**Hand-over after the visit: carousel tool magazine for a CNC router**

The customer builds routers for wood and plastics. Operators still change tools by hand and lose minutes on each job. He wants a carousel magazine that presents a tool to the spindle and then gets out of the way. He plans 600 a year for a mid-priced machine, so cost matters, but tool changes must be dependable.

**Tools:** twelve ISO30 holders, taper up, each up to 1.5 kg with cutters up to 80 mm across. Flange 50 mm, 60° groove with a 44.3 mm root 3.5 mm wide, no drive slots, taper 47.8 mm long plus pull stud.

**Targets**
- Half a turn, fully loaded: 3 s at most.
- Withdrawal from the spindle: at least 140 mm in a straight or curved path.
- Force on the spindle when a holder is taken or released: 100 N at most.
- A holder sags 0.3 mm at most. Pick-up tolerates a height error of 1.5 mm.
- A worn holding place can be replaced without re-teaching, position within 0.3 mm.
- Space including all movement: 770 mm along the withdrawal, 520 mm across, 350 mm high, tools excluded.
- Mass without tools: 24 kg at most.

**Router side**
- Vertical bracket, slotted for six M8 screws: three columns 150 mm apart, two rows 48 mm apart.
- Air at 6 bar through 6 mm tube; 230 V; one free axis drive up to 500 W; 24 V inputs.
- Cable carrier ending in two M6 holes 44 mm apart.
- The router's fence does the guarding.

There is fine dust everywhere and the air can be damp. Nothing greasy may touch the holders.

---

**What the tools ask for**

Twelve tools weigh 12 × 15 = 180 N. The worst loading is six on one side. With pockets at 30° on a 209 mm radius that tilts the disc with 15 × 0.209 × 3.86 = 12 N m. The inertia of the tools is 12 × 1.5 × 0.209² = 0.79 kg m², and disc and grippers bring it to about 0.9.

The same motion that takes a holder must also let it go, so each pocket has to snap on and off the groove sideways, under 100 N, and still hold 1.5 kg in between.

**A pocket that snaps**

Pivoting jaws with coil springs would work, but that is 24 jaws with pins and springs sitting in dust. A one-piece acetal fork is simpler. To match the grip I want, its springs would be about 15 mm wide. The screws would clamp acetal and a stored holder would keep the springs bent for months. Acetal creeps under both.

So I split the work. The fork is acetal, which runs dry on the groove and keeps its size in damp air. It is moulded over a 4 mm core of hardened C45. The core's bare tang is screwed to the disc, steel on aluminium, and two leaves, 5 mm wide and 50 mm long, carry the prongs. Each hook still hangs on about 5 mm of acetal, whose creep under a stored holder must be calculated.

The hooks stand 18.8 mm from the centre line and the groove's root radius is 22.15, so each opens 3.4 mm as the holder passes. With only the leaf bending, the hook gives 0.052 mm per newton. That makes 65 N at full spread and 65 × 119 / 16.7 = 460 MPa at the leaf's root. C45 tempered to about 42 HRC yields above 1,000 MPa. Fatigue, with the 2 mm fillets at the root, still has to be worked out. Seated, the holder keeps each hook about 1 mm open, and the hook bears about 25° past the widest point, so it pulls the holder home.

A ridge round the pocket fits the groove's 60° flanks and carries the weight. Toward the tips its crest narrows to 2 mm and less. The groove's mouth is 6.8 mm wide, so the ridge finds it from about 2.4 mm too high or low.

**How large the carousel gets**

The tangs decide this. They are 63 mm wide at 122 mm from the axis, where neighbours pass with 2.3 mm between them. Moving everything inward by 5 mm makes them collide. That puts the tools at 209 mm, 108 mm apart, so 80 mm cutters clear each other by 28 mm. The fork tips reach 470 mm across.

The disc is 300 mm in diameter and 16 mm thick, in 6061-T6. It lies under the leaves almost to its rim, so a hanging tool overhangs its support by only 60 mm. Each tang has two M6 screws and two 5 mm dowels, one in a hole and one in a slot.

**Turning it**

A Geneva drive needs no servo, but half a turn becomes six starts and stops. In 3 s each step gets 0.5 s, and the acceleration is six times that of one continuous move. The router has a free axis drive, so I use a 400 W servo with a 50:1 planetary gearbox. Half a turn in 2 s needs 3.14 rad/s², which is 0.9 × 3.14 = 2.8 N m and a peak of 30 rpm. The motor could give 60 rpm. The high ratio also cuts the load's inertia at the motor to 0.9 / 50² = 3.6 kg cm²; at 20:1 it would be 22.5.

The gearbox's own bearings carry the disc through a keyed steel hub. The maker must confirm them for the 12 N m of tilt. I set the drive to trip at 15 N m. An M12 inductive sensor sees a steel screw on the disc for the home position.

**Getting out of the way**

A swinging arm has only one pivot, but the fork then meets the holder on an arc. With a 400 mm arm, the last 40 mm drifts 40² / 800 = 2 mm sideways, against hooks that open 3.4 mm. A straight slide avoids that.

There are only two positions, so air is enough. ISO 15552 strokes step from 125 to 160 mm, and 125 is too short. The smallest bore in that series, 32 mm, pushes 804 × 0.6 = 483 N and pulls 415 N. That is far more than a fork needs, and the fence has to keep hands out.

The fork pushes 157 mm below the rod's line and 90 mm to one side of it, 181 mm away in all, with carriage blocks 80 mm apart. Plain bushes at a friction of 0.2 would add 2 × 0.2 × 181 / 80, or about 90 %, to the push, more with dust. I take two size 15 profile rails with four blocks. The hanging weight and the tilt put about 600 N on the lower rail, the worse loaded of the two, against blocks rated at 11.4 kN.

The base stands on edge, rails 96 mm apart, with the cylinder between them and the saddle bridging it. Beside the rails the cylinder would add its 47 mm to the height. The lower rail and its blocks bear on machined shoulders, so the weight does not depend on M4 screws gripping by friction.

At the spindle end the rod lug meets a stop screw in line with the rod, so the thrust closes through lug, stop block, base and cylinder bracket and leaves the saddle alone. The stop keeps the piston 2 mm off its cap, giving 158 mm of travel.

Between the groove's mid-plane and the base's lower edge there are 92 mm. The taper takes 47.8 and leaves 44 for the upper flange and pull stud.

**Making 600**

At 7,200 a year, forks and cores pay for tools. The core is stamped, then hardened, with webs and holes at least 1.2 times its thickness. The fork is injection moulded with 3.5 mm over the steel, 1° of draft and its parting line at mid-thickness. A thin hairpin of plastic feeds both prongs and is soft enough to let them spread.

Disc, base, saddle and gearbox plate are milled from aluminium plate and anodised. The disc starts as a laser-cut blank. The hub is turned and broached. Cylinder bracket, stop block and rod lug start as sawn stock; end washer and cable bracket are laser cut. Gear motor, guides, cylinder, coupler, throttles, switches and sensor are bought.

**Putting it together**

Rails, blocks and stop go on the base. The cylinder follows with its bracket, coupler and lug already on, then the saddle comes down over it. The gear motor gets its plate, sensor, hub and end screw on the bench, because the disc closes the hub's end. With the base lying flat, it hangs on two dowels while it is screwed to the saddle. The cable bracket follows. The disc, with its forks fitted, comes last, on eight M6 screws from its underside.

**Against the brief**

- Twelve holders, 80 mm cutters: met, 28 mm between neighbours.
- Half turn in 3 s: met by calculation, 2 s at 2.8 N m.
- Withdrawal: met, 158 mm.
- Force at the spindle: to be tested. I estimate up to 46 N to take a holder and 50 N to release it. A stop set for too much travel could add up to the cylinder's 483 N, so its setting limits must be fixed.
- Sag: to be tested, estimated at 0.14 mm.
- Height error: met on geometry, about 2.4 mm less the sag.
- Replacing a fork: dowel play allows about ±0.11 mm at the pocket, so 0.23 between old and new. Scatter of the parts comes on top; to be tested.
- Space: met, 690 × 470 × 313 mm over the whole travel.
- Mass: met, 21 kg.
- Router interfaces: met. M8 pattern, 6 mm push-in, carrier holes and a 400 W motor all suit.
- No grease on the holders: met at the forks, which run dry. The greased rails pass above some of the holders, so drips are to be tested; the guard they need under the lower rail isn't in the model yet.
- Mid-priced: not costed.
- Dependable changes: not shown until leaf fatigue and hook creep are settled.
- Dust and damp: open. Cores, hub, end washer and rod lug are only blackened and can rust, so they need a dry coating; the carriages' seals must still be specified.

Some weak spots stay open. On a dry, rough groove the hooks may draw a heavy tool home only over the last millimetre, so their angle and spring need a friction sum. Gearbox backlash of 5 arcmin is 0.3 mm at the tools, which the hooks must absorb; the side force on the spindle is not yet calculated. The stop can lengthen the travel by only 2 mm, so the bracket's slots do the coarse setting. Nothing holds the slide without air; the router's valves must, which the customer has yet to confirm. The jam nuts at the coupler are reached only after freeing the lug from the saddle.

design.py (build123d, millimetres) builds the pieces and their assembly, and ends with product, the parts list, where each made piece names the folder of its shop programs. Its other words: bodies: what moves as one, the first standing still; joins: how the copies of a body hold; joints: a tree, each at 0 in the pose drawn; flexible: thin and springy; stops: copies that meet at the end of a range; order: each copy with the way it comes from, and how far; show: about six seconds of the product at work; stands: false if it is held, hung or bolted down; mounted: what a wall, door or bench holds; part_of: the larger machine; carries: the load of its use; yearly: how many are made in a year; spec: the ratings, loads, sizes and flows of such a product; harnesses: wires and cables with their ends, holds and runs, cut to length.

FILE: design.py
"""Carousel tool magazine for a CNC router: twelve ISO30 forks on a servo-indexed disc, carried by an air slide.

 On the router +y is up: the disc hangs level under its drive.
Servo drive, air valve, tubes, cable carrier and guard belong to the router. The drive is set to trip at 15 N m on the disc."""
from math import cos, radians, sin, tan

from build123d import *


# Disc
POCKETS = 12
DISC_D, DISC_T, DISC_CHAMFER = 300, 16, 1
REBATE_D, REBATE_H = 298, 4  # room for the forks' plastic
DISC_TURN = 3
FORK_SCREW_R, FORK_DOWEL_R, FORK_HOLE_Y = 139, 127.5, 23
DOWEL_D, DOWEL_L = 5, 16
SCREW_SINK_D, SMALL_SINK_D = 8.5, 7.5
HUB_SCREW_R, HUB_SCREWS, HUB_SCREW_START = 47, 8, 15
HOME_R, HOME_ANGLE = 77.5, 150
SPIGOT_D, SPIGOT_H, SPIGOT_PLAY, RECESS_H, RECESS_CHAMFER = 50, 3, 0.04, 4, 0.5

# Fork: x runs outward from the disc's axis, y across one prong
TOOL_R = 209
GROOVE_APEX_R, GROOVE_FLANK = 19.15, 30  # router's ISO30 holder: ISO 7388-1 flange 50, 60 degree groove, root 44.3, no drive slots
RIDGE_R, GRIP = 23, 0.7  # a seated holder, bearing on the hooks, spreads each prong by GRIP
FORK_T, DRAFT = 11, 1
FORK_SIDE, FORK_ROUNDS = [(142, 34), (212, 40.5), (223, 40.5), (234, 30), (231, 19)], (8, 8, 2)
THROAT = [(TOOL_R, RIDGE_R - GRIP), (216.5, RIDGE_R - GRIP), (217.5, 18.6), (227, 19.5), (236, 22.8)]
CREST_W, NOSE_R, TIP_R = (4.4, 4.4, 3, 2, 1), 2.5, 2  # the ridge narrows along the throat to find the groove
NOTCH_X, NOTCH_R, NOTCH_MOUTH = 162.5, 8, (192, 11.3)
SLIT, SLIT_W, SLIT_R = [(217, 19), (215, 34.5), (204, 33.6), (201.5, 31.5)], 1.6, 3.5  # its end curls away from the hook's spring
SPLIT_W = 1.2  # the notch runs on over the disc, so that the steel bends and not the plastic
LINK_X, LINK_W, LINK_T = 114, 7, 5  # a hairpin that feeds both prongs in the mould
HEAD_RELIEF, HEAD_RELIEF_SQ = (226.5, 34), 22  # the hooks are thinned from above against sink
SUPPORT, SUPPORT_D = (179.5, 28.3), 5  # left by the pins that hold the core in the mould
MARK, MARK_D, MARK_H = (208, 30.5), 4, 0.2  # ejector's mark

# Fork core: a tang on the disc, and two leaves that carry the prongs
CORE_T, CORE_CORNER, CORE_SCREW_D, CORE_DOWEL_D, CORE_SLOT_L = 4, 2, 6.4, 5.05, 6
LEAF_X, LEAF_Y, LEAF_W = 100, 4.5, 5
CORE_SIDE = [(LEAF_X - 10, 22), (122, 31.5), (146, 31.5), (148.5, LEAF_Y + 2 * LEAF_W), (LEAF_X, LEAF_Y + 2 * LEAF_W),
             (LEAF_X, LEAF_Y + LEAF_W), (150.5, LEAF_Y + LEAF_W), (154, 13), (151.5, 31.5), (201, 36.5), (197, 27.5), (210.5, 30),
             (210.5, 24.5), (200, 23), (183, 14), (159.5, 10.5), (153.5, LEAF_Y), (LEAF_X, LEAF_Y)]
CORE_KEY, CORE_KEY_D = (165, 22), 5  # the plastic's two faces join through it

# Hub and drive
HUB_D, HUB_FLANGE, HUB_BOSS_D, HUB_FILLET, HUB_CHAMFER, BORE_CHAMFER = 110, 12, 50, 3, 0.5, 1
WASHER_D, WASHER_T, WASHER_ROOM_D = 32, 8, 34
SHAFT_D, SHAFT_PLAY, SHAFT_L, SHAFT_THREAD, SHOULDER_D, SHOULDER_H = 22, 0.02, 48, 16, 30, 12
KEY_W, KEYWAY_H = 6, 2.8  # DIN 6885
GEARBOX_SQ, GEARBOX_L, GEARBOX_FLANGE, GEARBOX_SPIGOT_D, GEARBOX_BOLT_R = 90, 127, 8, 80, 50  # planetary square 90
MOTOR_SQ, MOTOR_L, MOTOR_FLANGE, MOTOR_BOLT_R = 60, 100, 7.5, 35  # servo 60
RATIO = 50
PLATE_T, PLATE_SHOULDER, PLATE_TOP, PLATE_TOP_W, PLATE_CORNER = 20, 30, 95, 44, 6
SENSOR_D, SENSOR_L, SENSOR_GAP, TARGET_H = 12, 60, 2, 26

# Slide
BASE_L, BASE_W, BASE_T, BASE_CHAMFER = 400, 130, 20, 0.5
RAIL_L, RAIL_W, RAIL_H, RAIL_PITCH, RAIL_HOLES, RAIL_SINK = 380, 15, 15, 60, 7, 5.3  # profile rail 15
RAIL_SPAN, BED_W, BED_H = 96, 16, 2
RAIL_CAP_D, RAIL_CAP_H = 7.5, 1.1
BLOCK_H, BLOCK_W, BLOCK_L, BLOCK_SQ, BLOCK_PITCH = 28, 34, 61.4, 26, 80  # square block 15
SADDLE_L, SADDLE_T, SADDLE_BACK, BLOCK_SINK, SEAT_W, SEAT_H = 124, 45, 70, 16, 36, 3
TUNNEL_W, TUNNEL_H, RELIEF_W, RELIEF_L = 54, 34, 26, 26
PLATE_DOWEL_D, PLATE_DOWEL_L, PLATE_SLOT_L, PLATE_SLOT_PLAY = 6, 30, 7, 0.04
LUG_T, LUG_W, LUG_FOOT, LUG_SEAT_W, LUG_SEAT_H, LUG_SEAT_R = 20, 40, -15, 53, 2, 6.5
STOP_T, STOP_W, STOP_H, STOP_REACH, STOP_HEAD, STOP_SHANK = 25, 50, 40, 19, 6.4, 35
BRACKET_L, BRACKET_W, BRACKET_H, BRACKET_T = 48, 50, 54, 8
TIE_PLATE, TIE_PLATE_T = [(32, 4), (62, 4), (140, 75), (140, 159), (32, 159)], 5
TIE_XS, TIE_SLOT, LEAD_PITCH, CARRIER_X, CARRIER_SPAN = (70, 90), (16, 6), 24, 125, 44
STROKE, RESERVE = 160, 2  # the stop bolt keeps the piston off its front cap
CYL_BORE, CYL_SQ, CYL_CAP, CYL_BOLT_SQ, CYL_COLLAR_D, PORT_D = 32, 47, 28, 32.5, 30, 9.73  # ISO 15552 size 32, G1/8
ROD_D, ROD_OUT, ROD_THREAD, ROD_ENGAGED, ROD_H = 12, 26, 22, 10, 30
BARREL_SQ, SLOT_W, SLOT_FLOOR, PISTON_L = 44, 5.2, 18.5, 38
COUPLER_D, COUPLER_L, COUPLER_STUD, COUPLER_SOCKET = 26, 36, 22, 11
REED_L, REED_LEAD_H, COIL_FLAT, THROTTLE_TURN = 24, 24.5, 18, -70
CLIP_YS, CLIP_W, CLIP_T, CLIP_REACH, REED_LEAD_D = (150, 205), 10, 1.2, 9.5, 3
CLEAR = {4: 4.5, 6: 6.6, 8: 9}
PITCH = {4: 0.7, 6: 1, 8: 1.25, 10: 1.25, 12: 1}
THREAD_L = {4: 13, 6: 16, 8: 25}  # blind threads, with the tap's lead
M4_SINK_D = 8

# Places in the product
AXIS_Z, GEARBOX_Y, SLIDE_Y, BASE_X, CYL_X = 235, 80, 175, 92, 198
BASE_Z = AXIS_Z - 120
TRAVEL = STROKE - RESERVE
CYL_L = 2 * CYL_CAP + PISTON_L + STROKE
ROD_Z, SADDLE_Z = BASE_Z + ROD_H, BASE_Z - BED_H + BLOCK_H - SEAT_H
SADDLE_FRONT, MOTOR_Y = GEARBOX_Y - SLIDE_Y, GEARBOX_Y + GEARBOX_L
HUB_L = GEARBOX_Y - SHOULDER_H - DISC_T
WASHER_SEAT = GEARBOX_Y - SHAFT_L - DISC_T - 1  # short of the shaft's end, so that the screw draws the hub onto the shoulder
SENSOR_Y = DISC_T + TARGET_H + SENSOR_GAP
COUPLER_X = CYL_X - ROD_OUT - (STROKE - RESERVE) - ROD_THREAD + ROD_ENGAGED
LUG_X, LUG_TOP = (LUG_T - SADDLE_L) / 2, SADDLE_Z + TUNNEL_H + LUG_SEAT_H - ROD_Z
STOP_X = -SADDLE_L / 2 - STOP_REACH - STOP_T / 2
CLIP_R = REED_LEAD_D / 2 + CLIP_T
CLIP_AT = [[BASE_X + BASE_L / 2 + CLIP_R, y, BASE_Z - BASE_T / 2] for y in CLIP_YS]
LEAD_Y, LEAD_ZS = SLIDE_Y + SADDLE_BACK + TIE_PLATE_T + 3.5, [AXIS_Z + LEAD_PITCH * (k - 0.5) for k in range(3)]
REED_XS = [CYL_X + CYL_CAP + RESERVE + PISTON_L / 2 + run for run in (0, TRAVEL)]

UP, DOWN = (Align.CENTER, Align.CENTER, Align.MIN), (Align.CENTER, Align.CENTER, Align.MAX)


def turned(point, angle):
    c, s = cos(radians(angle)), sin(radians(angle))
    return point[0] * c - point[1] * s, point[0] * s + point[1] * c


def ring(points, count, start=0):
    return [turned(point, start + 360 * k / count) for k in range(count) for point in points]


def pairs(xs, y):
    return [(x, side * y) for x in xs for side in (-1, 1)]


def square(size, x=0, y=0):
    return [(x + u, y + v) for u, v in pairs((-size / 2, size / 2), size / 2)]


def both_sides(half):
    return [(x, -y) for x, y in half] + half[::-1]


# Hole patterns, each in the frame of its piece
FORK_SCREW_AT, FORK_DOWEL_AT = pairs([FORK_SCREW_R], FORK_HOLE_Y), pairs([FORK_DOWEL_R], FORK_HOLE_Y)
HUB_AT, HOME_AT = ring([(HUB_SCREW_R, 0)], HUB_SCREWS, HUB_SCREW_START), [turned((HOME_R, 0), HOME_ANGLE)]
GEARBOX_AT, MOTOR_AT = ring([(GEARBOX_BOLT_R, 0)], 4, 45), ring([(MOTOR_BOLT_R, 0)], 4, 45)
RAIL_YS = (-RAIL_SPAN / 2, RAIL_SPAN / 2)
RAIL_XS = [RAIL_PITCH * (k - (RAIL_HOLES - 1) / 2) for k in range(RAIL_HOLES)]
RAIL_AT = pairs(RAIL_XS, RAIL_SPAN / 2)
BED_YS = (RAIL_YS[0] + (BED_W - RAIL_W) / 2, RAIL_YS[1])  # the master rail lies against its bed's outer wall
SEAT_YS = (RAIL_YS[0] - (SEAT_W - BLOCK_W) / 2, RAIL_YS[1])  # the saddle hangs on the master blocks by their seat's inner wall
BLOCKS = pairs((-BLOCK_PITCH / 2, BLOCK_PITCH / 2), RAIL_SPAN / 2)
BLOCK_AT = [hole for block in BLOCKS for hole in square(BLOCK_SQ, *block)]
SADDLE_FRONT_AT = [(x, SADDLE_T / 2 + z) for x, z in pairs((-42, 42), 12)]
PLATE_FOOT = SADDLE_Z - AXIS_Z
SADDLE_DOWEL_AT = [(x, SADDLE_T / 2) for x in (-52, 52)]
PLATE_AT, PLATE_DOWEL_AT = ([(x, PLATE_FOOT + z) for x, z in points] for points in (SADDLE_FRONT_AT, SADDLE_DOWEL_AT))
PLATE_OUTLINE = [(-y, x) for x, y in both_sides([(PLATE_FOOT, SADDLE_L / 2), (PLATE_SHOULDER, SADDLE_L / 2), (PLATE_TOP, PLATE_TOP_W / 2)])]
LUG_AT, STOP_AT, FOOT_AT = pairs([0], 12), pairs([0], 16), pairs((-39, -23), 17)
SADDLE_LUG_AT = [(LUG_X, y) for _, y in LUG_AT]
BASE_STOP_AT, BASE_FOOT_AT = ([(x0 - BASE_X + x, y) for x, y in points] for x0, points in ((STOP_X, STOP_AT), (CYL_X, FOOT_AT)))
BASE_CLIP_AT = [(y - SLIDE_Y + CLIP_REACH, -BASE_T / 2) for y in CLIP_YS]
TIE_PLATE_AT = [(BLOCK_PITCH / 2, 12), (BLOCK_PITCH / 2, 34)]
TIE_SLOT_AT = [(x, LEAD_PITCH * k - PLATE_FOOT) for x in TIE_XS for k in (-1, 0, 1, 2)]
CARRIER_AT = [(x, LEAD_ZS[1] - SADDLE_Z + y) for x, y in pairs([CARRIER_X], CARRIER_SPAN / 2)]  # moving end of a 25 x 57 cable carrier
MOUNT_AT = pairs((-150, 0, 150), 24)  # M8, for the router's slotted bracket


def blind_thread(d):
    """A tapped hole at the current places, drilled three pitches deeper than its thread."""
    CounterBoreHole(round(d - PITCH[d], 1) / 2, d / 2, THREAD_L[d], THREAD_L[d] + 3 * PITCH[d])


def uprights(builder):
    return builder.edges().filter_by(lambda edge: abs(edge.tangent_at().Z) > 0.9)


def make_disc():
    with BuildPart() as disc:
        Cylinder(DISC_D / 2, DISC_T - REBATE_H, align=UP)
        Cylinder(REBATE_D / 2, DISC_T, align=UP)
        chamfer(disc.edges().sort_by(Axis.Z)[0], DISC_CHAMFER)
        with Locations((0, 0, DISC_T)):
            Hole(SPIGOT_D / 2, RECESS_H)
        chamfer(disc.edges().group_by(Axis.Z)[-1].sort_by(SortBy.RADIUS)[0], RECESS_CHAMFER)
        with Locations(HUB_AT):
            Hole(CLEAR[6] / 2)
        for points, d, sink in ((ring(FORK_SCREW_AT, POCKETS), 6, SCREW_SINK_D), (ring(FORK_DOWEL_AT, POCKETS), DOWEL_D, SMALL_SINK_D), (HOME_AT, 6, SMALL_SINK_D)):
            with Locations(points), Locations(Rot(X=180)):
                CounterSinkHole(d / 2, sink / 2, counter_sink_angle=90)
    return disc.part


def make_fork_core():
    """Spring-tempered. One dowel places it; the other, in a slot, aims it."""
    with BuildPart() as core:
        with BuildSketch():
            Polygon(*both_sides(CORE_SIDE), align=None)
            fillet(vertices(), CORE_CORNER)
            for points, d in ((FORK_SCREW_AT, CORE_SCREW_D), (FORK_DOWEL_AT[:1], CORE_DOWEL_D), (both_sides([CORE_KEY]), CORE_KEY_D)):
                with Locations(points):
                    Circle(d / 2, mode=Mode.SUBTRACT)
            with Locations(FORK_DOWEL_AT[1]):
                SlotOverall(CORE_SLOT_L, CORE_DOWEL_D, rotation=90, mode=Mode.SUBTRACT)
        extrude(amount=CORE_T / 2, both=True)
    return core.part


def make_fork():
    """Moulded over its core, parted at z = 0. The ridge carries the holder; the hooks press on the groove's root, past centre, and draw it home."""
    half, flare = FORK_T / 2, 1 / tan(radians(GROOVE_FLANK))
    with BuildPart() as fork:
        with BuildSketch():
            Polygon(*both_sides(FORK_SIDE), align=None)
            Circle(DISC_D / 2, mode=Mode.SUBTRACT)
            with BuildLine():
                pocket = CenterArc((TOOL_R, -GRIP), RIDGE_R, 90, 180)
                Line(pocket @ 1, pocket @ 0)
            make_face(mode=Mode.SUBTRACT)
            Polygon(*both_sides(THROAT), align=None, mode=Mode.SUBTRACT)
            with BuildLine():
                Polyline(both_sides([(NOTCH_X, NOTCH_R), NOTCH_MOUTH]))
                ThreePointArc((NOTCH_X, NOTCH_R), (NOTCH_X - NOTCH_R + 1, 0), (NOTCH_X, -NOTCH_R))
            make_face(mode=Mode.SUBTRACT)
            split(bisect_by=Plane.ZX)
            for corner, r in (*zip(FORK_SIDE[1:], FORK_ROUNDS), (FORK_SIDE[-1], TIP_R), (THROAT[2], NOSE_R)):
                fillet(vertices().sort_by_distance(corner)[0], r)
        extrude(amount=half, taper=DRAFT)
        with Locations((TOOL_R, -GRIP)):  # the ridge's flank, round the pocket and out along the hook
            Cone(GROOVE_APEX_R, GROOVE_APEX_R + half * flare, half, align=UP, mode=Mode.SUBTRACT)
        for z in (0, half):
            with BuildSketch(Plane.XY.offset(z)):
                Polygon(*both_sides([(x, y + (z - w / 2) * flare) for (x, y), w in zip(THROAT, CREST_W)]), align=None)
        loft(ruled=True, mode=Mode.SUBTRACT)
        with BuildSketch():
            with BuildLine():
                FilletPolyline(SLIT, radius=SLIT_R)
                offset(amount=SLIT_W / 2)
            make_face()
        extrude(amount=half, dir=(0, 0, 1), taper=-DRAFT, mode=Mode.SUBTRACT)
        with Locations(SUPPORT):
            Cone(SUPPORT_D / 2, SUPPORT_D / 2 + half * tan(radians(DRAFT)), half, align=UP, mode=Mode.SUBTRACT)
        mirror(about=Plane.XZ)
        mirror(about=Plane.XY)
        with BuildSketch(), Locations((LINK_X, 0)):
            RectangleRounded(DISC_D / 2 + 3 - LINK_X, LINK_W, 1.5, align=(Align.MIN, Align.CENTER))
        extrude(amount=LINK_T, taper=DRAFT)
        with BuildSketch():
            SlotCenterPoint((DISC_D / 2, 0), (LINK_X + LINK_W / 2, 0), SPLIT_W)
        extrude(amount=half, both=True, taper=-DRAFT, mode=Mode.SUBTRACT)
        with BuildSketch(), Locations(both_sides([HEAD_RELIEF])):
            RectangleRounded(HEAD_RELIEF_SQ, HEAD_RELIEF_SQ, TIP_R)
        extrude(amount=half, taper=-45, mode=Mode.SUBTRACT)
        with Locations(both_sides([MARK])), Locations((0, 0, -half)):
            Cylinder(MARK_D / 2, MARK_H, align=UP, mode=Mode.SUBTRACT)
        add(make_fork_core(), mode=Mode.SUBTRACT)
    return fork.part


def make_hub():
    with BuildPart() as hub:
        Cylinder(HUB_D / 2, HUB_FLANGE, align=UP)
        Cylinder(HUB_BOSS_D / 2, HUB_L, align=UP)
        Cylinder((SPIGOT_D - SPIGOT_PLAY) / 2, SPIGOT_H, align=DOWN)
        rims = [level.sort_by(SortBy.RADIUS) for level in hub.edges().filter_by(GeomType.CIRCLE).group_by(Axis.Z)]
        chamfer([level[-1] for level in rims], HUB_CHAMFER)
        fillet(hub.edges().filter_by_position(Axis.Z, HUB_FLANGE - 0.1, HUB_FLANGE + 0.1).sort_by(SortBy.RADIUS)[0], HUB_FILLET)
        with Locations((0, 0, HUB_L)):
            CounterSinkHole(SHAFT_D / 2, SHAFT_D / 2 + BORE_CHAMFER, counter_sink_angle=90)  # clears the shaft's fillet
        with Locations(HUB_AT):
            Hole(6 / 2)
        with Locations((0, 0, WASHER_SEAT)):
            Cylinder(WASHER_ROOM_D / 2, HUB_L, align=DOWN, mode=Mode.SUBTRACT)
        Box(SHAFT_D / 2 + KEYWAY_H, KEY_W, HUB_L, align=(Align.MIN, Align.CENTER, Align.MIN), mode=Mode.SUBTRACT)
    return hub.part


def make_end_washer():
    with BuildPart() as washer:
        Cylinder(WASHER_D / 2, WASHER_T, align=UP)
        Hole(CLEAR[8] / 2)
    return washer.part


def make_gearbox_plate():
    """One dowel places it; the other, in a slot, squares it."""
    with BuildPart() as plate:
        with BuildSketch():
            Polygon(*PLATE_OUTLINE, align=None)
            fillet(vertices(), PLATE_CORNER)
        extrude(amount=PLATE_T)
        for points, d in (([(0, 0)], GEARBOX_SPIGOT_D), (GEARBOX_AT, 6), (PLATE_AT, CLEAR[8]), (PLATE_DOWEL_AT[:1], PLATE_DOWEL_D), ([(0, HOME_R)], SENSOR_D)):
            with Locations(points):
                Hole(d / 2)
        with BuildSketch(), Locations(PLATE_DOWEL_AT[1]):
            SlotOverall(PLATE_SLOT_L, PLATE_DOWEL_D + PLATE_SLOT_PLAY)
        extrude(amount=PLATE_T, mode=Mode.SUBTRACT)
    return plate.part


def make_saddle():
    """It bridges the cylinder; the relief clears the front throttle, and the lug's seat takes the stop's blow."""
    with BuildPart() as saddle:
        with Locations((0, (SADDLE_BACK + SADDLE_FRONT) / 2)):
            Box(SADDLE_L, SADDLE_BACK - SADDLE_FRONT, SADDLE_T, align=UP)
        Box(SADDLE_L, TUNNEL_W, TUNNEL_H, align=UP, mode=Mode.SUBTRACT)
        with Locations([(0, y) for y in SEAT_YS]):
            Box(SADDLE_L, SEAT_W, SEAT_H, align=UP, mode=Mode.SUBTRACT)
        with BuildSketch(), Locations((-SADDLE_L / 2, 0)):
            RectangleRounded(2 * LUG_T, LUG_SEAT_W, LUG_SEAT_R)
        extrude(amount=TUNNEL_H + LUG_SEAT_H, mode=Mode.SUBTRACT)
        with BuildSketch(), Locations((SADDLE_L / 2, 0)):
            SlotOverall(2 * RELIEF_L, RELIEF_W)
        extrude(amount=SADDLE_T, mode=Mode.SUBTRACT)
        with Locations((0, 0, SADDLE_T)):
            with Locations(BLOCK_AT):
                CounterBoreHole(CLEAR[4] / 2, M4_SINK_D / 2, BLOCK_SINK)
            with Locations(SADDLE_LUG_AT):
                Hole(CLEAR[6] / 2)
        with Locations(Plane.XZ.offset(-SADDLE_FRONT)):
            with Locations(SADDLE_FRONT_AT):
                blind_thread(8)
            with Locations(SADDLE_DOWEL_AT):
                CounterBoreHole(PLATE_DOWEL_D / 2 - 0.1, PLATE_DOWEL_D / 2, PLATE_DOWEL_L / 2, PLATE_DOWEL_L / 2 + 1)
        with Locations(Plane.XZ.offset(-SADDLE_BACK)), Locations(TIE_PLATE_AT), Locations(Rot(X=180)):
            blind_thread(6)
    return saddle.part


def make_base():
    with BuildPart() as base:
        Box(BASE_L, BASE_W, BASE_T, align=DOWN)
        chamfer(base.edges().group_by(Axis.Z)[-1], BASE_CHAMFER)
        with Locations([(0, y) for y in BED_YS]):
            Box(BASE_L, BED_W, BED_H, align=DOWN, mode=Mode.SUBTRACT)
        with Locations((0, 0, -BED_H)), Locations(RAIL_AT):
            blind_thread(4)
        with Locations(Plane.YZ.offset(BASE_L / 2)), Locations(BASE_CLIP_AT):
            blind_thread(4)
        with Locations(BASE_FOOT_AT):
            Hole(6 / 2)
        with Locations(MOUNT_AT + BASE_STOP_AT):
            Hole(8 / 2)
    return base.part


def make_cylinder_bracket():
    corner = (Align.MAX, Align.CENTER, Align.MIN)
    with BuildPart() as bracket:
        Box(BRACKET_L, BRACKET_W, BRACKET_T, align=corner)
        Box(BRACKET_T, BRACKET_W, BRACKET_H, align=corner)
        with Locations(FOOT_AT):
            Hole(CLEAR[6] / 2)
        with Locations(Plane.YZ), Locations((0, ROD_H)):
            Hole(CYL_COLLAR_D / 2)
            with Locations(square(CYL_BOLT_SQ)):
                Hole(CLEAR[6] / 2)
    return bracket.part


def make_rod_lug():
    with BuildPart() as lug:
        with Locations((0, 0, LUG_TOP)):
            Box(LUG_T, LUG_W, LUG_TOP - LUG_FOOT, align=DOWN)
            with Locations(LUG_AT):
                blind_thread(6)
        with Locations(Plane.YZ):
            Hole(10 / 2)  # M10 x 1.25
    return lug.part


def make_stop_block():
    """Its bolt meets the lug steel on steel, in line with the rod, after the cylinder's air cushion has slowed the slide."""
    with BuildPart() as block:
        Box(STOP_T, STOP_W, STOP_H, align=UP)
        with Locations(STOP_AT):
            Hole(CLEAR[8] / 2)
        with Locations(Plane.YZ), Locations((0, ROD_H)):
            Hole(10 / 2)  # M10 x 1.25
    return block.part


def make_cable_bracket():
    with BuildPart() as bracket:
        with BuildSketch():
            Polygon(*TIE_PLATE, align=None)
            fillet(vertices(), PLATE_CORNER)
            with Locations(TIE_PLATE_AT + CARRIER_AT):
                Circle(CLEAR[6] / 2, mode=Mode.SUBTRACT)
            with Locations(TIE_SLOT_AT):
                SlotOverall(*TIE_SLOT, rotation=90, mode=Mode.SUBTRACT)
        extrude(amount=TIE_PLATE_T)
    return bracket.part


# Bought parts: outsides and mounting faces, and the air's way through the cylinder and throttles
def hexagon(flats, height, z=0):
    with BuildPart() as part:
        with BuildSketch(Plane.XY.offset(z)):
            RegularPolygon(flats / 2, 6, major_radius=False)
        extrude(amount=height)
    return part.part


def cap_screw(d, length):
    head, key = {4: (7, 3), 6: (10, 5), 8: (13, 6)}[d]  # ISO 4762
    with BuildPart() as screw:
        Cylinder(head / 2, d, align=UP)
        Cylinder(d / 2, length, align=DOWN)
        ends = screw.edges().sort_by(Axis.Z)
        chamfer([ends[0], ends[-1]], d / 10)
        add(hexagon(key, -0.55 * d, d), mode=Mode.SUBTRACT)
    return screw.part


def nut(d, flats, height):
    with BuildPart() as part:
        add(hexagon(flats, height))
        Hole(d / 2)
    return part.part


def pin(d, length):
    with BuildPart() as part:
        Cylinder(d / 2, length, align=UP)
        chamfer(part.edges().filter_by(GeomType.CIRCLE), d / 10)
    return part.part


def hex_bolt(d, length, flats, head):
    with BuildPart() as bolt:
        add(hexagon(flats, head))
        Cylinder(d / 2, length, align=DOWN)
    return bolt.part


def make_lead_clip():
    """Closed, round the z axis."""
    with BuildPart() as clip:
        Cylinder(CLIP_R, CLIP_W)
        with Locations((-CLIP_R, 0)):
            Box(2 * CLIP_T, CLIP_REACH + CLIP_W / 2, CLIP_W, align=(Align.MIN, Align.MIN, Align.CENTER))
        Hole(REED_LEAD_D / 2)
        with Locations(Plane.YZ), Locations((CLIP_REACH, 0)):
            Hole(CLEAR[4] / 2)
    return clip.part


def make_gearbox():
    with BuildPart() as housing:
        Box(GEARBOX_SQ, GEARBOX_SQ, GEARBOX_FLANGE, align=DOWN)
        with Locations((0, 0, -GEARBOX_L)):
            Box(GEARBOX_SQ, GEARBOX_SQ, 21, align=UP)
        chamfer(housing.edges().filter_by(Axis.Z), 4.5)
        Cylinder(43, GEARBOX_L, align=DOWN)
        Cylinder(GEARBOX_SPIGOT_D / 2 - 0.01, 10, align=UP)
        Hole(SHOULDER_D / 2 + 0.1, 27)
        with Locations(GEARBOX_AT):
            Hole(CLEAR[6] / 2, GEARBOX_FLANGE)
    return housing.part


def make_gearbox_shaft():
    with BuildPart() as shaft:
        Cylinder((SHAFT_D - SHAFT_PLAY) / 2, SHAFT_L, align=UP)
        chamfer(shaft.edges().sort_by(Axis.Z)[-1], 1)
        with Locations((0, 0, SHOULDER_H)):
            Cylinder(SHOULDER_D / 2, SHOULDER_H + 25, align=DOWN)
        with Locations((SHAFT_D / 2 - 0.5, 0, (SHAFT_L + SHOULDER_H) / 2)):
            Box(KEY_W, KEY_W - SHAFT_PLAY, 28)  # its key, drawn as one with it
        with Locations((0, 0, SHAFT_L)):
            Hole(8 / 2, SHAFT_THREAD)
    return shaft.part


def make_motor():
    with BuildPart() as housing:
        Box(MOTOR_SQ, MOTOR_SQ, MOTOR_L, align=DOWN)
        chamfer(housing.edges().filter_by(Axis.Z), 3.5)
        with Locations(MOTOR_AT), Locations((0, 0, -MOTOR_FLANGE)):
            Box(11, 11, MOTOR_L, align=DOWN, mode=Mode.SUBTRACT)
            Cylinder(4.25, 5, align=DOWN)  # the heads of its flange screws
        with Locations(Plane.YZ.offset(MOTOR_SQ / 2)), Locations([(z - AXIS_Z, MOTOR_Y - LEAD_Y) for z in LEAD_ZS[:2]]):
            Cylinder(6, 1.5, align=UP)  # the grommets of its leads
    return housing.part


def make_home_sensor():
    with BuildPart() as sensor:
        Cylinder(5.3, SENSOR_L, align=UP)
        with Locations((0, 0, 5)):
            Cylinder(SENSOR_D / 2, SENSOR_L - 5, align=UP)
        with Locations((0, 0, SENSOR_L)):
            Hole(4.1, 9)
    return sensor.part


def rail_bar(length, play=0):
    side, waist, top = RAIL_W / 2 + play, 5.5 + play, RAIL_H + play
    with BuildPart() as bar:
        with BuildSketch(Plane.YZ):
            Polygon((0, 0), (side, 0), (side, 6.7), (waist, 8.7), (waist, 10.2), (side, 12), (side, top - 0.8), (side - 0.8, top), (0, top), align=None)
            mirror(about=Plane.YZ)
        extrude(amount=length / 2, both=True)
    return bar.part


def make_rail():
    with BuildPart() as rail:
        add(rail_bar(RAIL_L))
        with Locations([(x, 0, RAIL_H) for x in RAIL_XS]):
            CounterBoreHole(CLEAR[4] / 2, RAIL_CAP_D / 2, RAIL_SINK)
    return rail.part


def make_rail_block():
    with BuildPart() as block:
        with Locations((0, 0, 4.3)):
            Box(39.4, BLOCK_W, BLOCK_H - 4.3, align=UP)
            Box(BLOCK_L, BLOCK_W - 1, 22.5, align=UP)
        with Locations(Plane.YZ.offset(BLOCK_L / 2)), Locations((0, 20)):  # grease nipple
            add(hexagon(6, 2))
            Cylinder(2, 5.3, align=UP)
        add(rail_bar(RAIL_L, 0.1), mode=Mode.SUBTRACT)
        with Locations((0, 0, BLOCK_H)), Locations(square(BLOCK_SQ)):
            Hole(4 / 2, 5)
    return block.part


def make_cylinder():
    caps = [(0, 0, -CYL_CAP / 2), (0, 0, CYL_CAP / 2 - CYL_L)]
    with BuildPart() as body:
        with Locations(caps):
            Box(CYL_SQ, CYL_SQ, CYL_CAP)
        fillet(body.edges().filter_by(Axis.Z), 4.5)
        with BuildSketch(Plane.XY.offset(-CYL_CAP)):
            RectangleRounded(BARREL_SQ, BARREL_SQ, 7)
            Circle(CYL_BORE / 2, mode=Mode.SUBTRACT)
            with PolarLocations(BARREL_SQ / 2, 4):
                Rectangle(BARREL_SQ - 2 * SLOT_FLOOR, SLOT_W, mode=Mode.SUBTRACT)
        extrude(amount=2 * CYL_CAP - CYL_L)
        Cylinder(CYL_COLLAR_D / 2 - 0.04, 18, align=UP)
        with Locations((0, 0, -CYL_L)):
            Cylinder(CYL_COLLAR_D / 2 - 0.04, 4, align=DOWN)
        Hole(ROD_D / 2 + 0.1, CYL_CAP)
        with Locations((0, 0, 0), (0, 0, -CYL_L)), Locations(square(CYL_BOLT_SQ)):
            Hole(6 / 2, 16)
        with Locations(caps), Locations(Plane.ZX.offset(CYL_SQ / 2)):
            Hole(PORT_D / 2, 10)
            with Locations((0, 14)):
                Hole(3, 1.5)  # cushion screw
        with Locations((0, 12.5, -CYL_L / 2)):
            Cylinder(2.5, CYL_L - CYL_CAP, mode=Mode.SUBTRACT)  # each port has its own passage into the bore
    return body.part


def make_piston_rod():
    """Fully retracted."""
    with BuildPart() as rod:
        with Locations((0, 0, CYL_CAP - CYL_L)):
            Cylinder(CYL_BORE / 2 - 0.1, PISTON_L, align=UP)
            Cylinder(ROD_D / 2, CYL_L - CYL_CAP + ROD_OUT, align=UP)
        with Locations((0, 0, ROD_OUT)):
            Cylinder(5, ROD_THREAD, align=UP)
            with Locations((10, 0), (-10, 0)):
                Box(10, ROD_D, 7, align=DOWN, mode=Mode.SUBTRACT)
    return rod.part


def make_rod_coupler():
    with BuildPart() as coupler:
        add(hexagon(17, COUPLER_SOCKET))
        with Locations((0, 0, COUPLER_L)):
            Cylinder(COUPLER_D / 2, COUPLER_L - COUPLER_SOCKET, align=DOWN)
            Cylinder(5, COUPLER_STUD, align=UP)
        Hole(5, COUPLER_SOCKET)
    return coupler.part


def make_throttle():
    with BuildPart() as throttle:
        Cylinder(PORT_D / 2, 6, align=DOWN)
        add(hexagon(13, 4))
        Cylinder(6.5, 19, align=UP)
        add(hexagon(8, 3, 19))  # the needle's lock nut
        Cylinder(2, 27, align=UP)
        with Locations((0, 0, 27)):
            Cylinder(5, 5, align=UP)
        with Locations(Plane.YZ), Locations((0, 11.5)):
            Cylinder(6.5, 19, align=UP)
            Cylinder(5, 22, align=UP)
            with Locations((0, 0, 22)):
                Hole(3, 15)  # push-in, 6 tube
                Hole(1.5, 22)
        Hole(2, 14)
    return throttle.part


def make_reed_switch():
    with BuildPart() as switch:
        Box(REED_L, SLOT_W, REED_LEAD_H - SLOT_FLOOR + 2, align=UP)
    return switch.part


def at(frame, points, z=0):
    return [frame * Pos(x, y, z) for x, y in points]

if __name__ == "__main__":
    flip = Rot(X=180)
    rotor = Pos(Z=AXIS_Z) * Rot(X=-90) * Rot(Z=-DISC_TURN)
    drive = Pos(0, GEARBOX_Y, AXIS_Z) * Rot(X=90)
    sensor = Pos(0, SENSOR_Y, AXIS_Z + HOME_R) * Rot(X=-90)
    base, saddle = Pos(BASE_X, SLIDE_Y, BASE_Z), Pos(0, SLIDE_Y, SADDLE_Z)
    tie_plate = saddle * Pos(Y=SADDLE_BACK + TIE_PLATE_T) * Rot(X=90)
    bracket = Pos(CYL_X, SLIDE_Y, BASE_Z)
    cylinder = Plane((CYL_X, SLIDE_Y, ROD_Z), x_dir=(0, -1, 0), z_dir=(-1, 0, 0)).location
    coupler = cylinder * Pos(Z=CYL_X - COUPLER_X)
    stop = Pos(STOP_X, SLIDE_Y, BASE_Z)
    stop_face = stop * Pos(Z=ROD_H) * Plane.YZ.offset(STOP_T / 2).location
    pockets = [rotor * Pos(Z=DISC_T + CORE_T / 2) * place for place in PolarLocations(0, POCKETS)]
    ports = [Pos(CYL_X + x, SLIDE_Y, ROD_Z + CYL_SQ / 2) * Rot(Z=turn) for x, turn in ((CYL_CAP / 2, 0), (CYL_L - CYL_CAP / 2, THROTTLE_TURN))]
    fork, fork_core, dowel, plate_dowel = make_fork(), make_fork_core(), pin(DOWEL_D, DOWEL_L), pin(PLATE_DOWEL_D, PLATE_DOWEL_L)
    rail, block, rail_cap = make_rail(), make_rail_block(), Cylinder(RAIL_CAP_D / 2, RAIL_CAP_H, align=DOWN)
    throttle, reed, clip, jam_nut = make_throttle(), make_reed_switch(), make_lead_clip(), nut(10, 16, 5)
    m4x12, m4x20, m4x30, m6x16, m6x20, m6x25, m8x40, m8x55 = (
        cap_screw(*size) for size in ((4, 12), (4, 20), (4, 30), (6, 16), (6, 20), (6, 25), (8, 40), (8, 55)))
    assembly = Compound(children=[
        base * make_base(),  # Base-1
        *[base * Pos(0, y, -BED_H) * rail for y in RAIL_YS],  # Rail
        *[place * m4x20 for place in at(base, RAIL_AT, RAIL_H - RAIL_SINK - BED_H)],  # Rail screw
        *[place * rail_cap for place in at(base, RAIL_AT, RAIL_H - BED_H)],  # Rail cap
        *[saddle * Pos(x, y, SEAT_H - BLOCK_H) * Rot(Z=180 * (x < 0)) * block for x, y in BLOCKS],  # Rail block
        stop * make_stop_block(),  # Stop block-1
        *[place * m8x55 for place in at(stop, STOP_AT, STOP_H)],  # Stop block screw
        stop_face * Pos(Z=STOP_REACH - STOP_HEAD) * hex_bolt(10, STOP_SHANK, 16, STOP_HEAD),  # Stop screw-1
        stop_face * jam_nut,  # Stop nut-1
        *[Pos(*point) * clip for point in CLIP_AT],  # Lead clip
        *[place * m4x12 for place in at(base * Plane.YZ.offset(BASE_L / 2).location, BASE_CLIP_AT, 2 * CLIP_T)],  # Clip screw
        bracket * make_cylinder_bracket(),  # Cylinder bracket-1
        *[place * m6x20 for place in at(bracket, FOOT_AT, BRACKET_T)],  # Bracket screw
        cylinder * make_cylinder(),  # Cylinder-1
        cylinder * Pos(Z=STROKE - RESERVE) * make_piston_rod(),  # Piston rod-1
        *[place * m6x20 for place in at(cylinder, square(CYL_BOLT_SQ), BRACKET_T)],  # Cylinder screw
        *[place * throttle for place in ports],  # Throttle
        *[Pos(x, SLIDE_Y, ROD_Z + SLOT_FLOOR) * reed for x in REED_XS],  # Reed switch
        *[coupler * Pos(Z=z) * flip * jam_nut for z in (0, COUPLER_X - LUG_X - LUG_T / 2)],  # Jam nut
        coupler * make_rod_coupler(),  # Rod coupler-1
        Pos(LUG_X, SLIDE_Y, ROD_Z) * make_rod_lug(),  # Rod lug-1
        saddle * make_saddle(),  # Saddle-1
        *[place * m4x30 for place in at(saddle, BLOCK_AT, SADDLE_T - BLOCK_SINK)],  # Saddle screw
        *[place * m6x20 for place in at(saddle, SADDLE_LUG_AT, SADDLE_T)],  # Lug screw
        *[place * plate_dowel for place in at(drive, PLATE_DOWEL_AT, -PLATE_DOWEL_L / 2)],  # Plate dowel
        drive * make_gearbox_plate(),  # Gearbox plate-1
        *[place * m8x40 for place in at(drive, PLATE_AT, PLATE_T)],  # Plate screw
        drive * make_gearbox(),  # Gearbox-1
        drive * Rot(Z=DISC_TURN) * make_gearbox_shaft(),  # Gearbox shaft-1
        *[place * flip * m6x20 for place in at(drive, GEARBOX_AT, -GEARBOX_FLANGE)],  # Gearbox screw
        drive * Pos(Z=-GEARBOX_L) * make_motor(),  # Motor-1
        tie_plate * make_cable_bracket(),  # Cable bracket-1
        *[place * flip * m6x16 for place in at(tie_plate, TIE_PLATE_AT)],  # Cable bracket screw
        sensor * make_home_sensor(),  # Home sensor-1
        sensor * Pos(Z=GEARBOX_Y - SENSOR_Y) * nut(SENSOR_D, 18, 6),  # Sensor nut-1
        rotor * Pos(Z=DISC_T) * make_hub(),  # Hub-1
        rotor * Pos(Z=DISC_T + WASHER_SEAT) * flip * make_end_washer(),  # End washer-1
        rotor * Pos(Z=DISC_T + WASHER_SEAT - WASHER_T) * flip * cap_screw(8, 20),  # End screw-1
        rotor * make_disc(),  # Disc-1
        *[place * flip * m6x25 for place in at(rotor, HUB_AT)],  # Hub screw
        *[place * fork_core for place in pockets],  # Fork core
        *[place * fork for place in pockets],  # Fork
        *[place * dowel for place in at(rotor, ring(FORK_DOWEL_AT, POCKETS), DISC_T + CORE_T - DOWEL_L)],  # Dowel
        *[place * m6x16 for place in at(rotor, ring(FORK_SCREW_AT, POCKETS), DISC_T + CORE_T)],  # Fork screw
        rotor * Pos(*HOME_AT[0], DISC_T + TARGET_H - 4) * hex_bolt(6, 35, 10, 4),  # Home target-1
        rotor * Pos(*HOME_AT[0], DISC_T) * nut(6, 10, 5.2),  # Target nut-1
    ])

RIGHT, LEFT, BACK, FRONT, ABOVE, BELOW = [1, 0, 0], [-1, 0, 0], [0, 1, 0], [0, -1, 0], [0, 0, 1], [0, 0, -1]
COUNTS = {"Rail screw": len(RAIL_AT), "Rail cap": len(RAIL_AT), "Saddle screw": len(BLOCK_AT), "Hub screw": HUB_SCREWS,
          "Fork": POCKETS, "Fork core": POCKETS, "Dowel": 2 * POCKETS, "Fork screw": 2 * POCKETS,
          **dict.fromkeys(("Rail block", "Bracket screw", "Cylinder screw", "Plate screw", "Gearbox screw"), 4),
          **dict.fromkeys(("Rail", "Stop block screw", "Throttle", "Reed switch", "Lead clip", "Clip screw", "Jam nut", "Lug screw", "Plate dowel",
                           "Cable bracket screw"), 2)}
GEAR_MOTOR = f"AC servo gear motor 230 V 400 W, 3000 rpm, with planetary gearbox 90, ratio {RATIO}, 5 arcmin, 60 N m"
GUIDE = f"profile rail 15 with two square carriages, {RAIL_L} long, 11.4 kN"
CYLINDER = f"ISO air cylinder {CYL_BORE} x {STROKE}, adjustable cushions, magnetic piston, 483 N at 6 bar"


def copies(*names):
    return [f"{name}-{k + 1}" for name in names for k in range(COUNTS.get(name, 1))]


def put(way, travel, *names):
    return {"put": [copy for name in names for copy in ([name] if name[0] == "@" or name[-1].isdigit() else copies(name))], "from": way, "travel": travel}


def made(folder, material="aluminium 6061-T6", finish="anodised aluminium"):
    return {"folder": folder, "material": material, "finish": finish}


def unit(name, material, finish, grams, threads=()):
    return {"bought": name, "material": material, "finish": finish, "grams": grams, "threads": list(threads)}


def threads(d, z0, z1, points=((0, 0),), male=False):
    return [{"male": male, "d": d, "pitch": PITCH.get(d, 0.907), "from": [x, y, z0], "to": [x, y, z1]} for x, y in points]


def wound(x, pitch, turns):
    """Spare lead, wound round the barrel from its top toward the front."""
    lap = ring([(-COIL_FLAT, REED_LEAD_H), (-REED_LEAD_H, COIL_FLAT)], 4)
    return [[x + pitch * (k + 0.5) / len(lap), SLIDE_Y + y, ROD_Z + z] for k, (y, z) in enumerate(lap * turns)]


def reed_lead(k, net, way, coil, lengths, drop, tail, out):
    """Wound on the barrel, taped, and clipped to the base clear of the tools; its bare end goes to the router's control."""
    x, pitch, turns = coil
    return {"name": f"Reed switch {k + 1}",
            "ends": {"switch": {"on": f"Reed switch-{k + 1}", "by": "lead", "at": [REED_XS[k] + way[0] * REED_L / 2, SLIDE_Y, ROD_Z + REED_LEAD_H], "out": way},
                     "control": {"by": "open", "at": tail[-1], "out": out}},
            "holds": {"tape": {"by": "tape", "on": "Cylinder-1", "at": [x + pitch * turns, SLIDE_Y - SLOT_W, ROD_Z + REED_LEAD_H], "along": FRONT},
                      "clip": {"by": f"Lead clip-{k + 1}", "at": CLIP_AT[k], "along": BELOW}},
            "runs": [{"via": ["switch", lengths[0], *wound(*coil), "tape", lengths[1], *drop, "clip", lengths[2], *tail[:-1], "control"], "dressed": True}],
            "cables": [{"kind": "2x0.14 grey cable", "d": REED_LEAD_D, "from": "switch", "to": "control",
                        "cores": [["+24V", "1", "1", "brown", 0.01], [net, "2", "2", "blue", 0.01]]}]}


def drive_lead(k, name, way, kind, d, cores, end=None):
    """Tied to the cable bracket, where it goes on into the router's cable carrier."""
    place = [LEAD_Y, LEAD_ZS[k]]  # the metres of cable beyond the bracket are left off
    return {"name": name,
            "ends": {"unit": end or {"on": "Motor-1", "by": "lead", "at": [MOTOR_SQ / 2 + 1.5, *place], "out": RIGHT},
                     "control": {"by": "open", "body": "carriage", "at": [TIE_XS[1] + 50, *place], "out": LEFT}},
            "holds": {f"tie {n}": {"tie": "Cable bracket-1", "at": [x, *place], "along": RIGHT} for n, x in enumerate(TIE_XS, 1)},
            "runs": [["unit", *way, "tie 1", TIE_XS[1] - TIE_XS[0], "tie 2", 50, "control"]],
            "cables": [{"kind": kind, "d": d, "from": "unit", "to": "control", "cores": [[net, str(n), str(n), colour, amps] for n, net, colour, amps in cores]}]}


GRIPPERS = list(zip(copies("Fork"), copies("Fork core")))
POCKET_BACK = turned((TOOL_R - RIDGE_R * cos(radians(30)), NOTCH_MOUTH[1]), -DISC_TURN)  # where a holder pushes on the first fork
product = {
    "name": "Carousel tool magazine, 12 x ISO30, on an air slide",
    "yearly": 600,
    "part_of": "CNC router",
    "stands": False,
    "mounted": ["Base-1"],
    "pieces": {
        "Disc": made("disc", finish="#85888c anodised aluminium"),
        "Fork": made("fork", "acetal (POM)", "white plastic"),  # keeps its grip and size in damp air
        **{name: made(name.lower().replace(" ", "_"), "steel C45", "blackened steel") for name in ("Fork core", "Hub", "End washer", "Rod lug")},
        "Cable bracket": made("cable_bracket", "mild steel S235", "zinc steel"),
        **{name: made(name.lower().replace(" ", "_")) for name in ("Base", "Saddle", "Gearbox plate", "Cylinder bracket", "Stop block")},
        "Gearbox": unit(GEAR_MOTOR, "steel and aluminium", "grey paint", 3600),
        "Gearbox shaft": unit(GEAR_MOTOR, "alloy steel 42CrMo4", "steel", 290, threads(8, SHAFT_L, SHAFT_L - SHAFT_THREAD)),
        "Motor": unit(GEAR_MOTOR, "aluminium and steel", "black paint", 1130),
        "Rail": unit(GUIDE, "bearing steel", "ground steel", 550),
        "Rail block": unit(GUIDE, "bearing steel", "ground steel", 180, threads(4, BLOCK_H, BLOCK_H - 5, square(BLOCK_SQ))),
        "Cylinder": unit(CYLINDER, "aluminium", "anodised aluminium", 670, threads(6, 0, -16, square(CYL_BOLT_SQ)) + [
            {"male": False, "d": PORT_D, "pitch": 0.907, "from": [0, CYL_SQ / 2, z], "to": [0, CYL_SQ / 2 - 10, z]} for z in (-CYL_CAP / 2, CYL_CAP / 2 - CYL_L)]),
        "Piston rod": unit(CYLINDER, "chromed steel C45", "chrome", 255, threads(10, ROD_OUT, ROD_OUT + ROD_THREAD, male=True)),
        "Rod coupler": unit("floating rod coupler M10x1.25", "steel", "zinc steel", 110,  # its stud floats on a ball, drawn rigid
                            threads(10, 0, COUPLER_SOCKET) + threads(10, COUPLER_L, COUPLER_L + COUPLER_STUD, male=True)),
        "Throttle": unit("one-way flow control elbow G1/8, 6 mm tube, meter-out, 10 bar", "brass and pbt", "white plastic", 20, threads(PORT_D, 0, -6, male=True)),
        "Reed switch": unit("clip-in cylinder reed switch 24 V 0.1 A, with lead", "pa6", "black plastic", 5),
        "Home sensor": unit("inductive sensor M12, non-flush, 4 mm, PNP 24 V, fully threaded, plug M12", "brass, nickel plated", "nickel", 28, threads(SENSOR_D, 5, SENSOR_L, male=True)),
        "Stop screw": unit(f"hexagon screw ISO 8676 M10x1.25 x {STOP_SHANK}, 10.9, plain head", "steel", "blackened steel", 32, threads(10, 0, -STOP_SHANK, male=True)),
        "Rail cap": unit("hole cap C4 for profile rail 15", "acetal (POM)", "grey plastic", 0.1),
        "Lead clip": {**unit("nylon P-clip 3 mm, 10 wide, M4, black", "pa6", "black plastic", 0.5), "flexible": True},
        "Dowel": {"bought": f"ISO2338 {DOWEL_D}x{DOWEL_L}", "finish": "blackened steel"},
        "Fork screw": {"bought": "ISO4762 M6x16", "finish": "blackened steel"},
        "Hub screw": {"bought": "ISO4762 M6x25", "finish": "nickel"},
        **{name: {"bought": "ISO4762 M6x20"} for name in ("Bracket screw", "Cylinder screw", "Lug screw", "Gearbox screw")},
        **{name: {"bought": size} for name, size in {
            "Rail screw": "ISO4762 M4x20", "Saddle screw": "ISO4762 M4x30", "Cable bracket screw": "ISO4762 M6x16", "Plate screw": "ISO4762 M8x40",
            "End screw": "ISO4762 M8x20", "Stop block screw": "ISO4762 M8x55", "Clip screw": "ISO4762 M4x12", "Home target": "ISO4017 M6x35",
            "Target nut": "ISO4032 M6", "Stop nut": "ISO4035 M10x1.25", "Jam nut": "ISO4035 M10x1.25", "Sensor nut": "ISO4035 M12x1",
            "Plate dowel": f"ISO2338 {PLATE_DOWEL_D}x{PLATE_DOWEL_L}"}.items()},
    },
    "bodies": {
        "frame": ["Base-1"],
        "carriage": copies("Saddle", "Rail block", "Saddle screw", "Rod lug", "Lug screw", "Piston rod", "Jam nut", "Rod coupler", "Plate dowel",
                           "Gearbox plate", "Plate screw", "Gearbox", "Gearbox screw", "Motor", "Home sensor", "Sensor nut", "Cable bracket", "Cable bracket screw"),
        "carousel": copies("Gearbox shaft", "Hub", "End washer", "End screw", "Disc", "Hub screw", "Dowel", "Fork", "Fork core", "Fork screw",
                           "Home target", "Target nut"),
    },
    "joins": [  # dowels (m6 in H7) and caps are drawn at their nominal size
        *[[*pair, "overmould"] for pair in GRIPPERS],
        *[[dowel, "Disc-1", "press"] for dowel in copies("Dowel")],
        *[[dowel, "Saddle-1", "press"] for dowel in copies("Plate dowel")],
        *[[cap, f"Rail-{k % 2 + 1}", "press"] for k, cap in enumerate(copies("Rail cap"))],
        *[[switch, "Cylinder-1", "clamp"] for switch in copies("Reed switch")],
    ],
    "joints": [
        {"name": "slide", "type": "slide", "on": "frame", "moves": "carriage", "at": [0, SLIDE_Y, ROD_Z], "axis": RIGHT, "range": [0, TRAVEL]},
        {"name": "index", "type": "hinge", "on": "carriage", "moves": "carousel", "at": [0, GEARBOX_Y, AXIS_Z], "axis": BACK},
    ],
    "stops": [{"joint": "slide", "at": 0, "between": ["Rod lug-1", "Stop screw-1"]}, {"joint": "slide", "at": TRAVEL, "between": ["Piston rod-1", "Cylinder-1"]}],
    "harnesses": [
        reed_lead(0, "SLIDE_OUT", RIGHT, (283, 7, 3), (550, 84, 138), [[305, 149, 170], [308, 147, 140], [297, 149, 122]],
                  [[294, 148, 88], [286, 141, 78], [296, 135, 68], [315, 130, 60], [345, 120, 46], [382, 120, 51]], [-1, 0, -0.3]),
        reed_lead(1, "SLIDE_IN", LEFT, (378, -4, 7), (1249, 206, 69), [[349, 149, 170], [344, 146, 145], [342, 148, 122], [342, 162, 110],
                  [342, 195, 118], [335, 207, 140], [305, 207, 140], [295, 205, 125]], [[295, 206, 90], [297, 220, 83], [297, 260, 83]], FRONT),
        drive_lead(0, "Motor power", [38.5], "4x0.75 screened cable", 6.9,
                   [(1, "U", "red", 2.8), (2, "V", "white", 2.8), (3, "W", "black", 2.8), (4, "PE", "green-yellow", 0)]),
        drive_lead(1, "Encoder", [38.5], "4x0.14 screened cable", 5,
                   [(1, "+5V", "red", 0.15), (2, "ENC_0V", "black", 0.15), (3, "DATA+", "blue", 0.02), (4, "DATA-", "white", 0.02)]),
        drive_lead(2, "Home sensor", [168, [2, 205, 303], [25, 250, 282]], "3x0.25 cable", 4.3, [(1, "+24V", "brown", 0.03), (3, "0V", "blue", 0.02), (4, "HOME", "black", 0.01)],
                   {"on": "Home sensor-1", "by": "M12 4", "at": [0, SENSOR_Y + SENSOR_L, AXIS_Z + HOME_R], "out": BACK, "row": RIGHT}),
    ],
    "order": [
        {"put": ["Base-1"]}, put(ABOVE, 30, "Rail"), put(ABOVE, 30, "Rail screw"), put(ABOVE, 10, "Rail cap"),
        put(LEFT, 180, "Rail block-3", "Rail block-4"), put(LEFT, 100, "Rail block-1", "Rail block-2"),
        put(ABOVE, 20, "Stop block"), put(ABOVE, 60, "Stop block screw"), put(RIGHT, 35, "Stop nut"), put(RIGHT, 35, "Stop screw"),
        {"group": "cylinder", "steps": [
            {"put": copies("Cylinder", "Piston rod")}, put(LEFT, 220, "Cylinder bracket"),
            *[put(LEFT, 35, name) for name in ("Cylinder screw", "Jam nut-1", "Rod coupler", "Jam nut-2", "Rod lug")],
            put(ABOVE, 15, "Throttle"), put(ABOVE, 15, "Reed switch")]},
        put(ABOVE, 50, "@cylinder"), put(ABOVE, 60, "Bracket screw"), put(RIGHT, 15, "Lead clip"), put(RIGHT, 20, "Clip screw"),
        put(ABOVE, 60, "Saddle"), put(ABOVE, 55, "Saddle screw", "Lug screw"), put(FRONT, 20, "Plate dowel"),
        {"group": "drive", "steps": [
            {"put": copies("Gearbox", "Gearbox shaft", "Motor")}, put(FRONT, 55, "Gearbox plate"),
            *[{"put": copies("Gearbox screw")[k:k + 2], "path": [[0, 25, 0], [0, 0, rise]]} for k, rise in ((0, 80), (2, -80))],
            put(BACK, 45, "Home sensor"), put(BACK, 30, "Sensor nut"),
            put(FRONT, 45, "Hub"), put(FRONT, 25, "End washer"), put(FRONT, 40, "End screw")]},  # 20 N m
        {"put": ["@drive"], "path": [[0, -20, 0], [0, 0, 50]]},
        put(FRONT, 80, "Plate screw"), put(BACK, 70, "Cable bracket"), put(BACK, 80, "Cable bracket screw"),
        *[{"group": f"gripper {k + 1}", "steps": [{"put": [core]}, put(BACK, 20, fork)]} for k, (fork, core) in enumerate(GRIPPERS)],
        {"group": "disc", "steps": [
            {"put": ["Disc-1"]}, *[put(BACK, 40, f"@gripper {k + 1}") for k in range(POCKETS)],
            *[put(BACK, 40, name) for name in ("Dowel", "Fork screw", "Target nut", "Home target")]]},  # dowels flush; fork screws 9 N m
        put(FRONT, 40, "@disc"), put(FRONT, 30, "Hub screw"),  # end, hub, fork, lug and stop block screws take threadlocker, not listed as joins
    ],
    "show": [
        {"move": {"slide": TRAVEL}, "seconds": 1},
        {"move": {"index": DISC_TURN + 90}, "seconds": 1.5},
        {"move": {"slide": 0}, "seconds": 1},
        {"move": {"index": DISC_TURN + 210}, "seconds": 1.5},
        {"move": {"slide": TRAVEL}, "seconds": 1},
    ],
    "carries": [{"on": copies("Fork"), "newtons": 15 * POCKETS, "way": FRONT}],
    "spec": {
        "volts": 230, "watts": 400,  # the servo's; switches and sensor take 24 V from the router
        "size": [690, 313, 470], "grams": 21000,
        "mates": [["Hub-1", "keyed hub 22"], ["Gearbox plate-1", "planetary square 90 mount"], ["Base-1", "rail bed 15"],
                  ["Saddle-1", "square block 15 table"], ["Cylinder bracket-1", "ISO mounting 32"], ["Throttle-1", "push-in 6"], ["Base-1", "M8"],
                  ["Fork-1", "ISO30 gripper groove"]],
        "work": [{"drive": "slide", "by": "fluid", "out": "slide", "travel": TRAVEL, "newtons": 100, "rated": 483}],
        "loads": [{"on": "Fork-1", "newtons": 100, "way": LEFT, "at": [POCKET_BACK[0], DISC_T + CORE_T / 2, AXIS_Z - POCKET_BACK[1]]},
                  {"joint": "slide", "newtons": 483}, {"joint": "index", "newton_metres": 60}],
    },
}
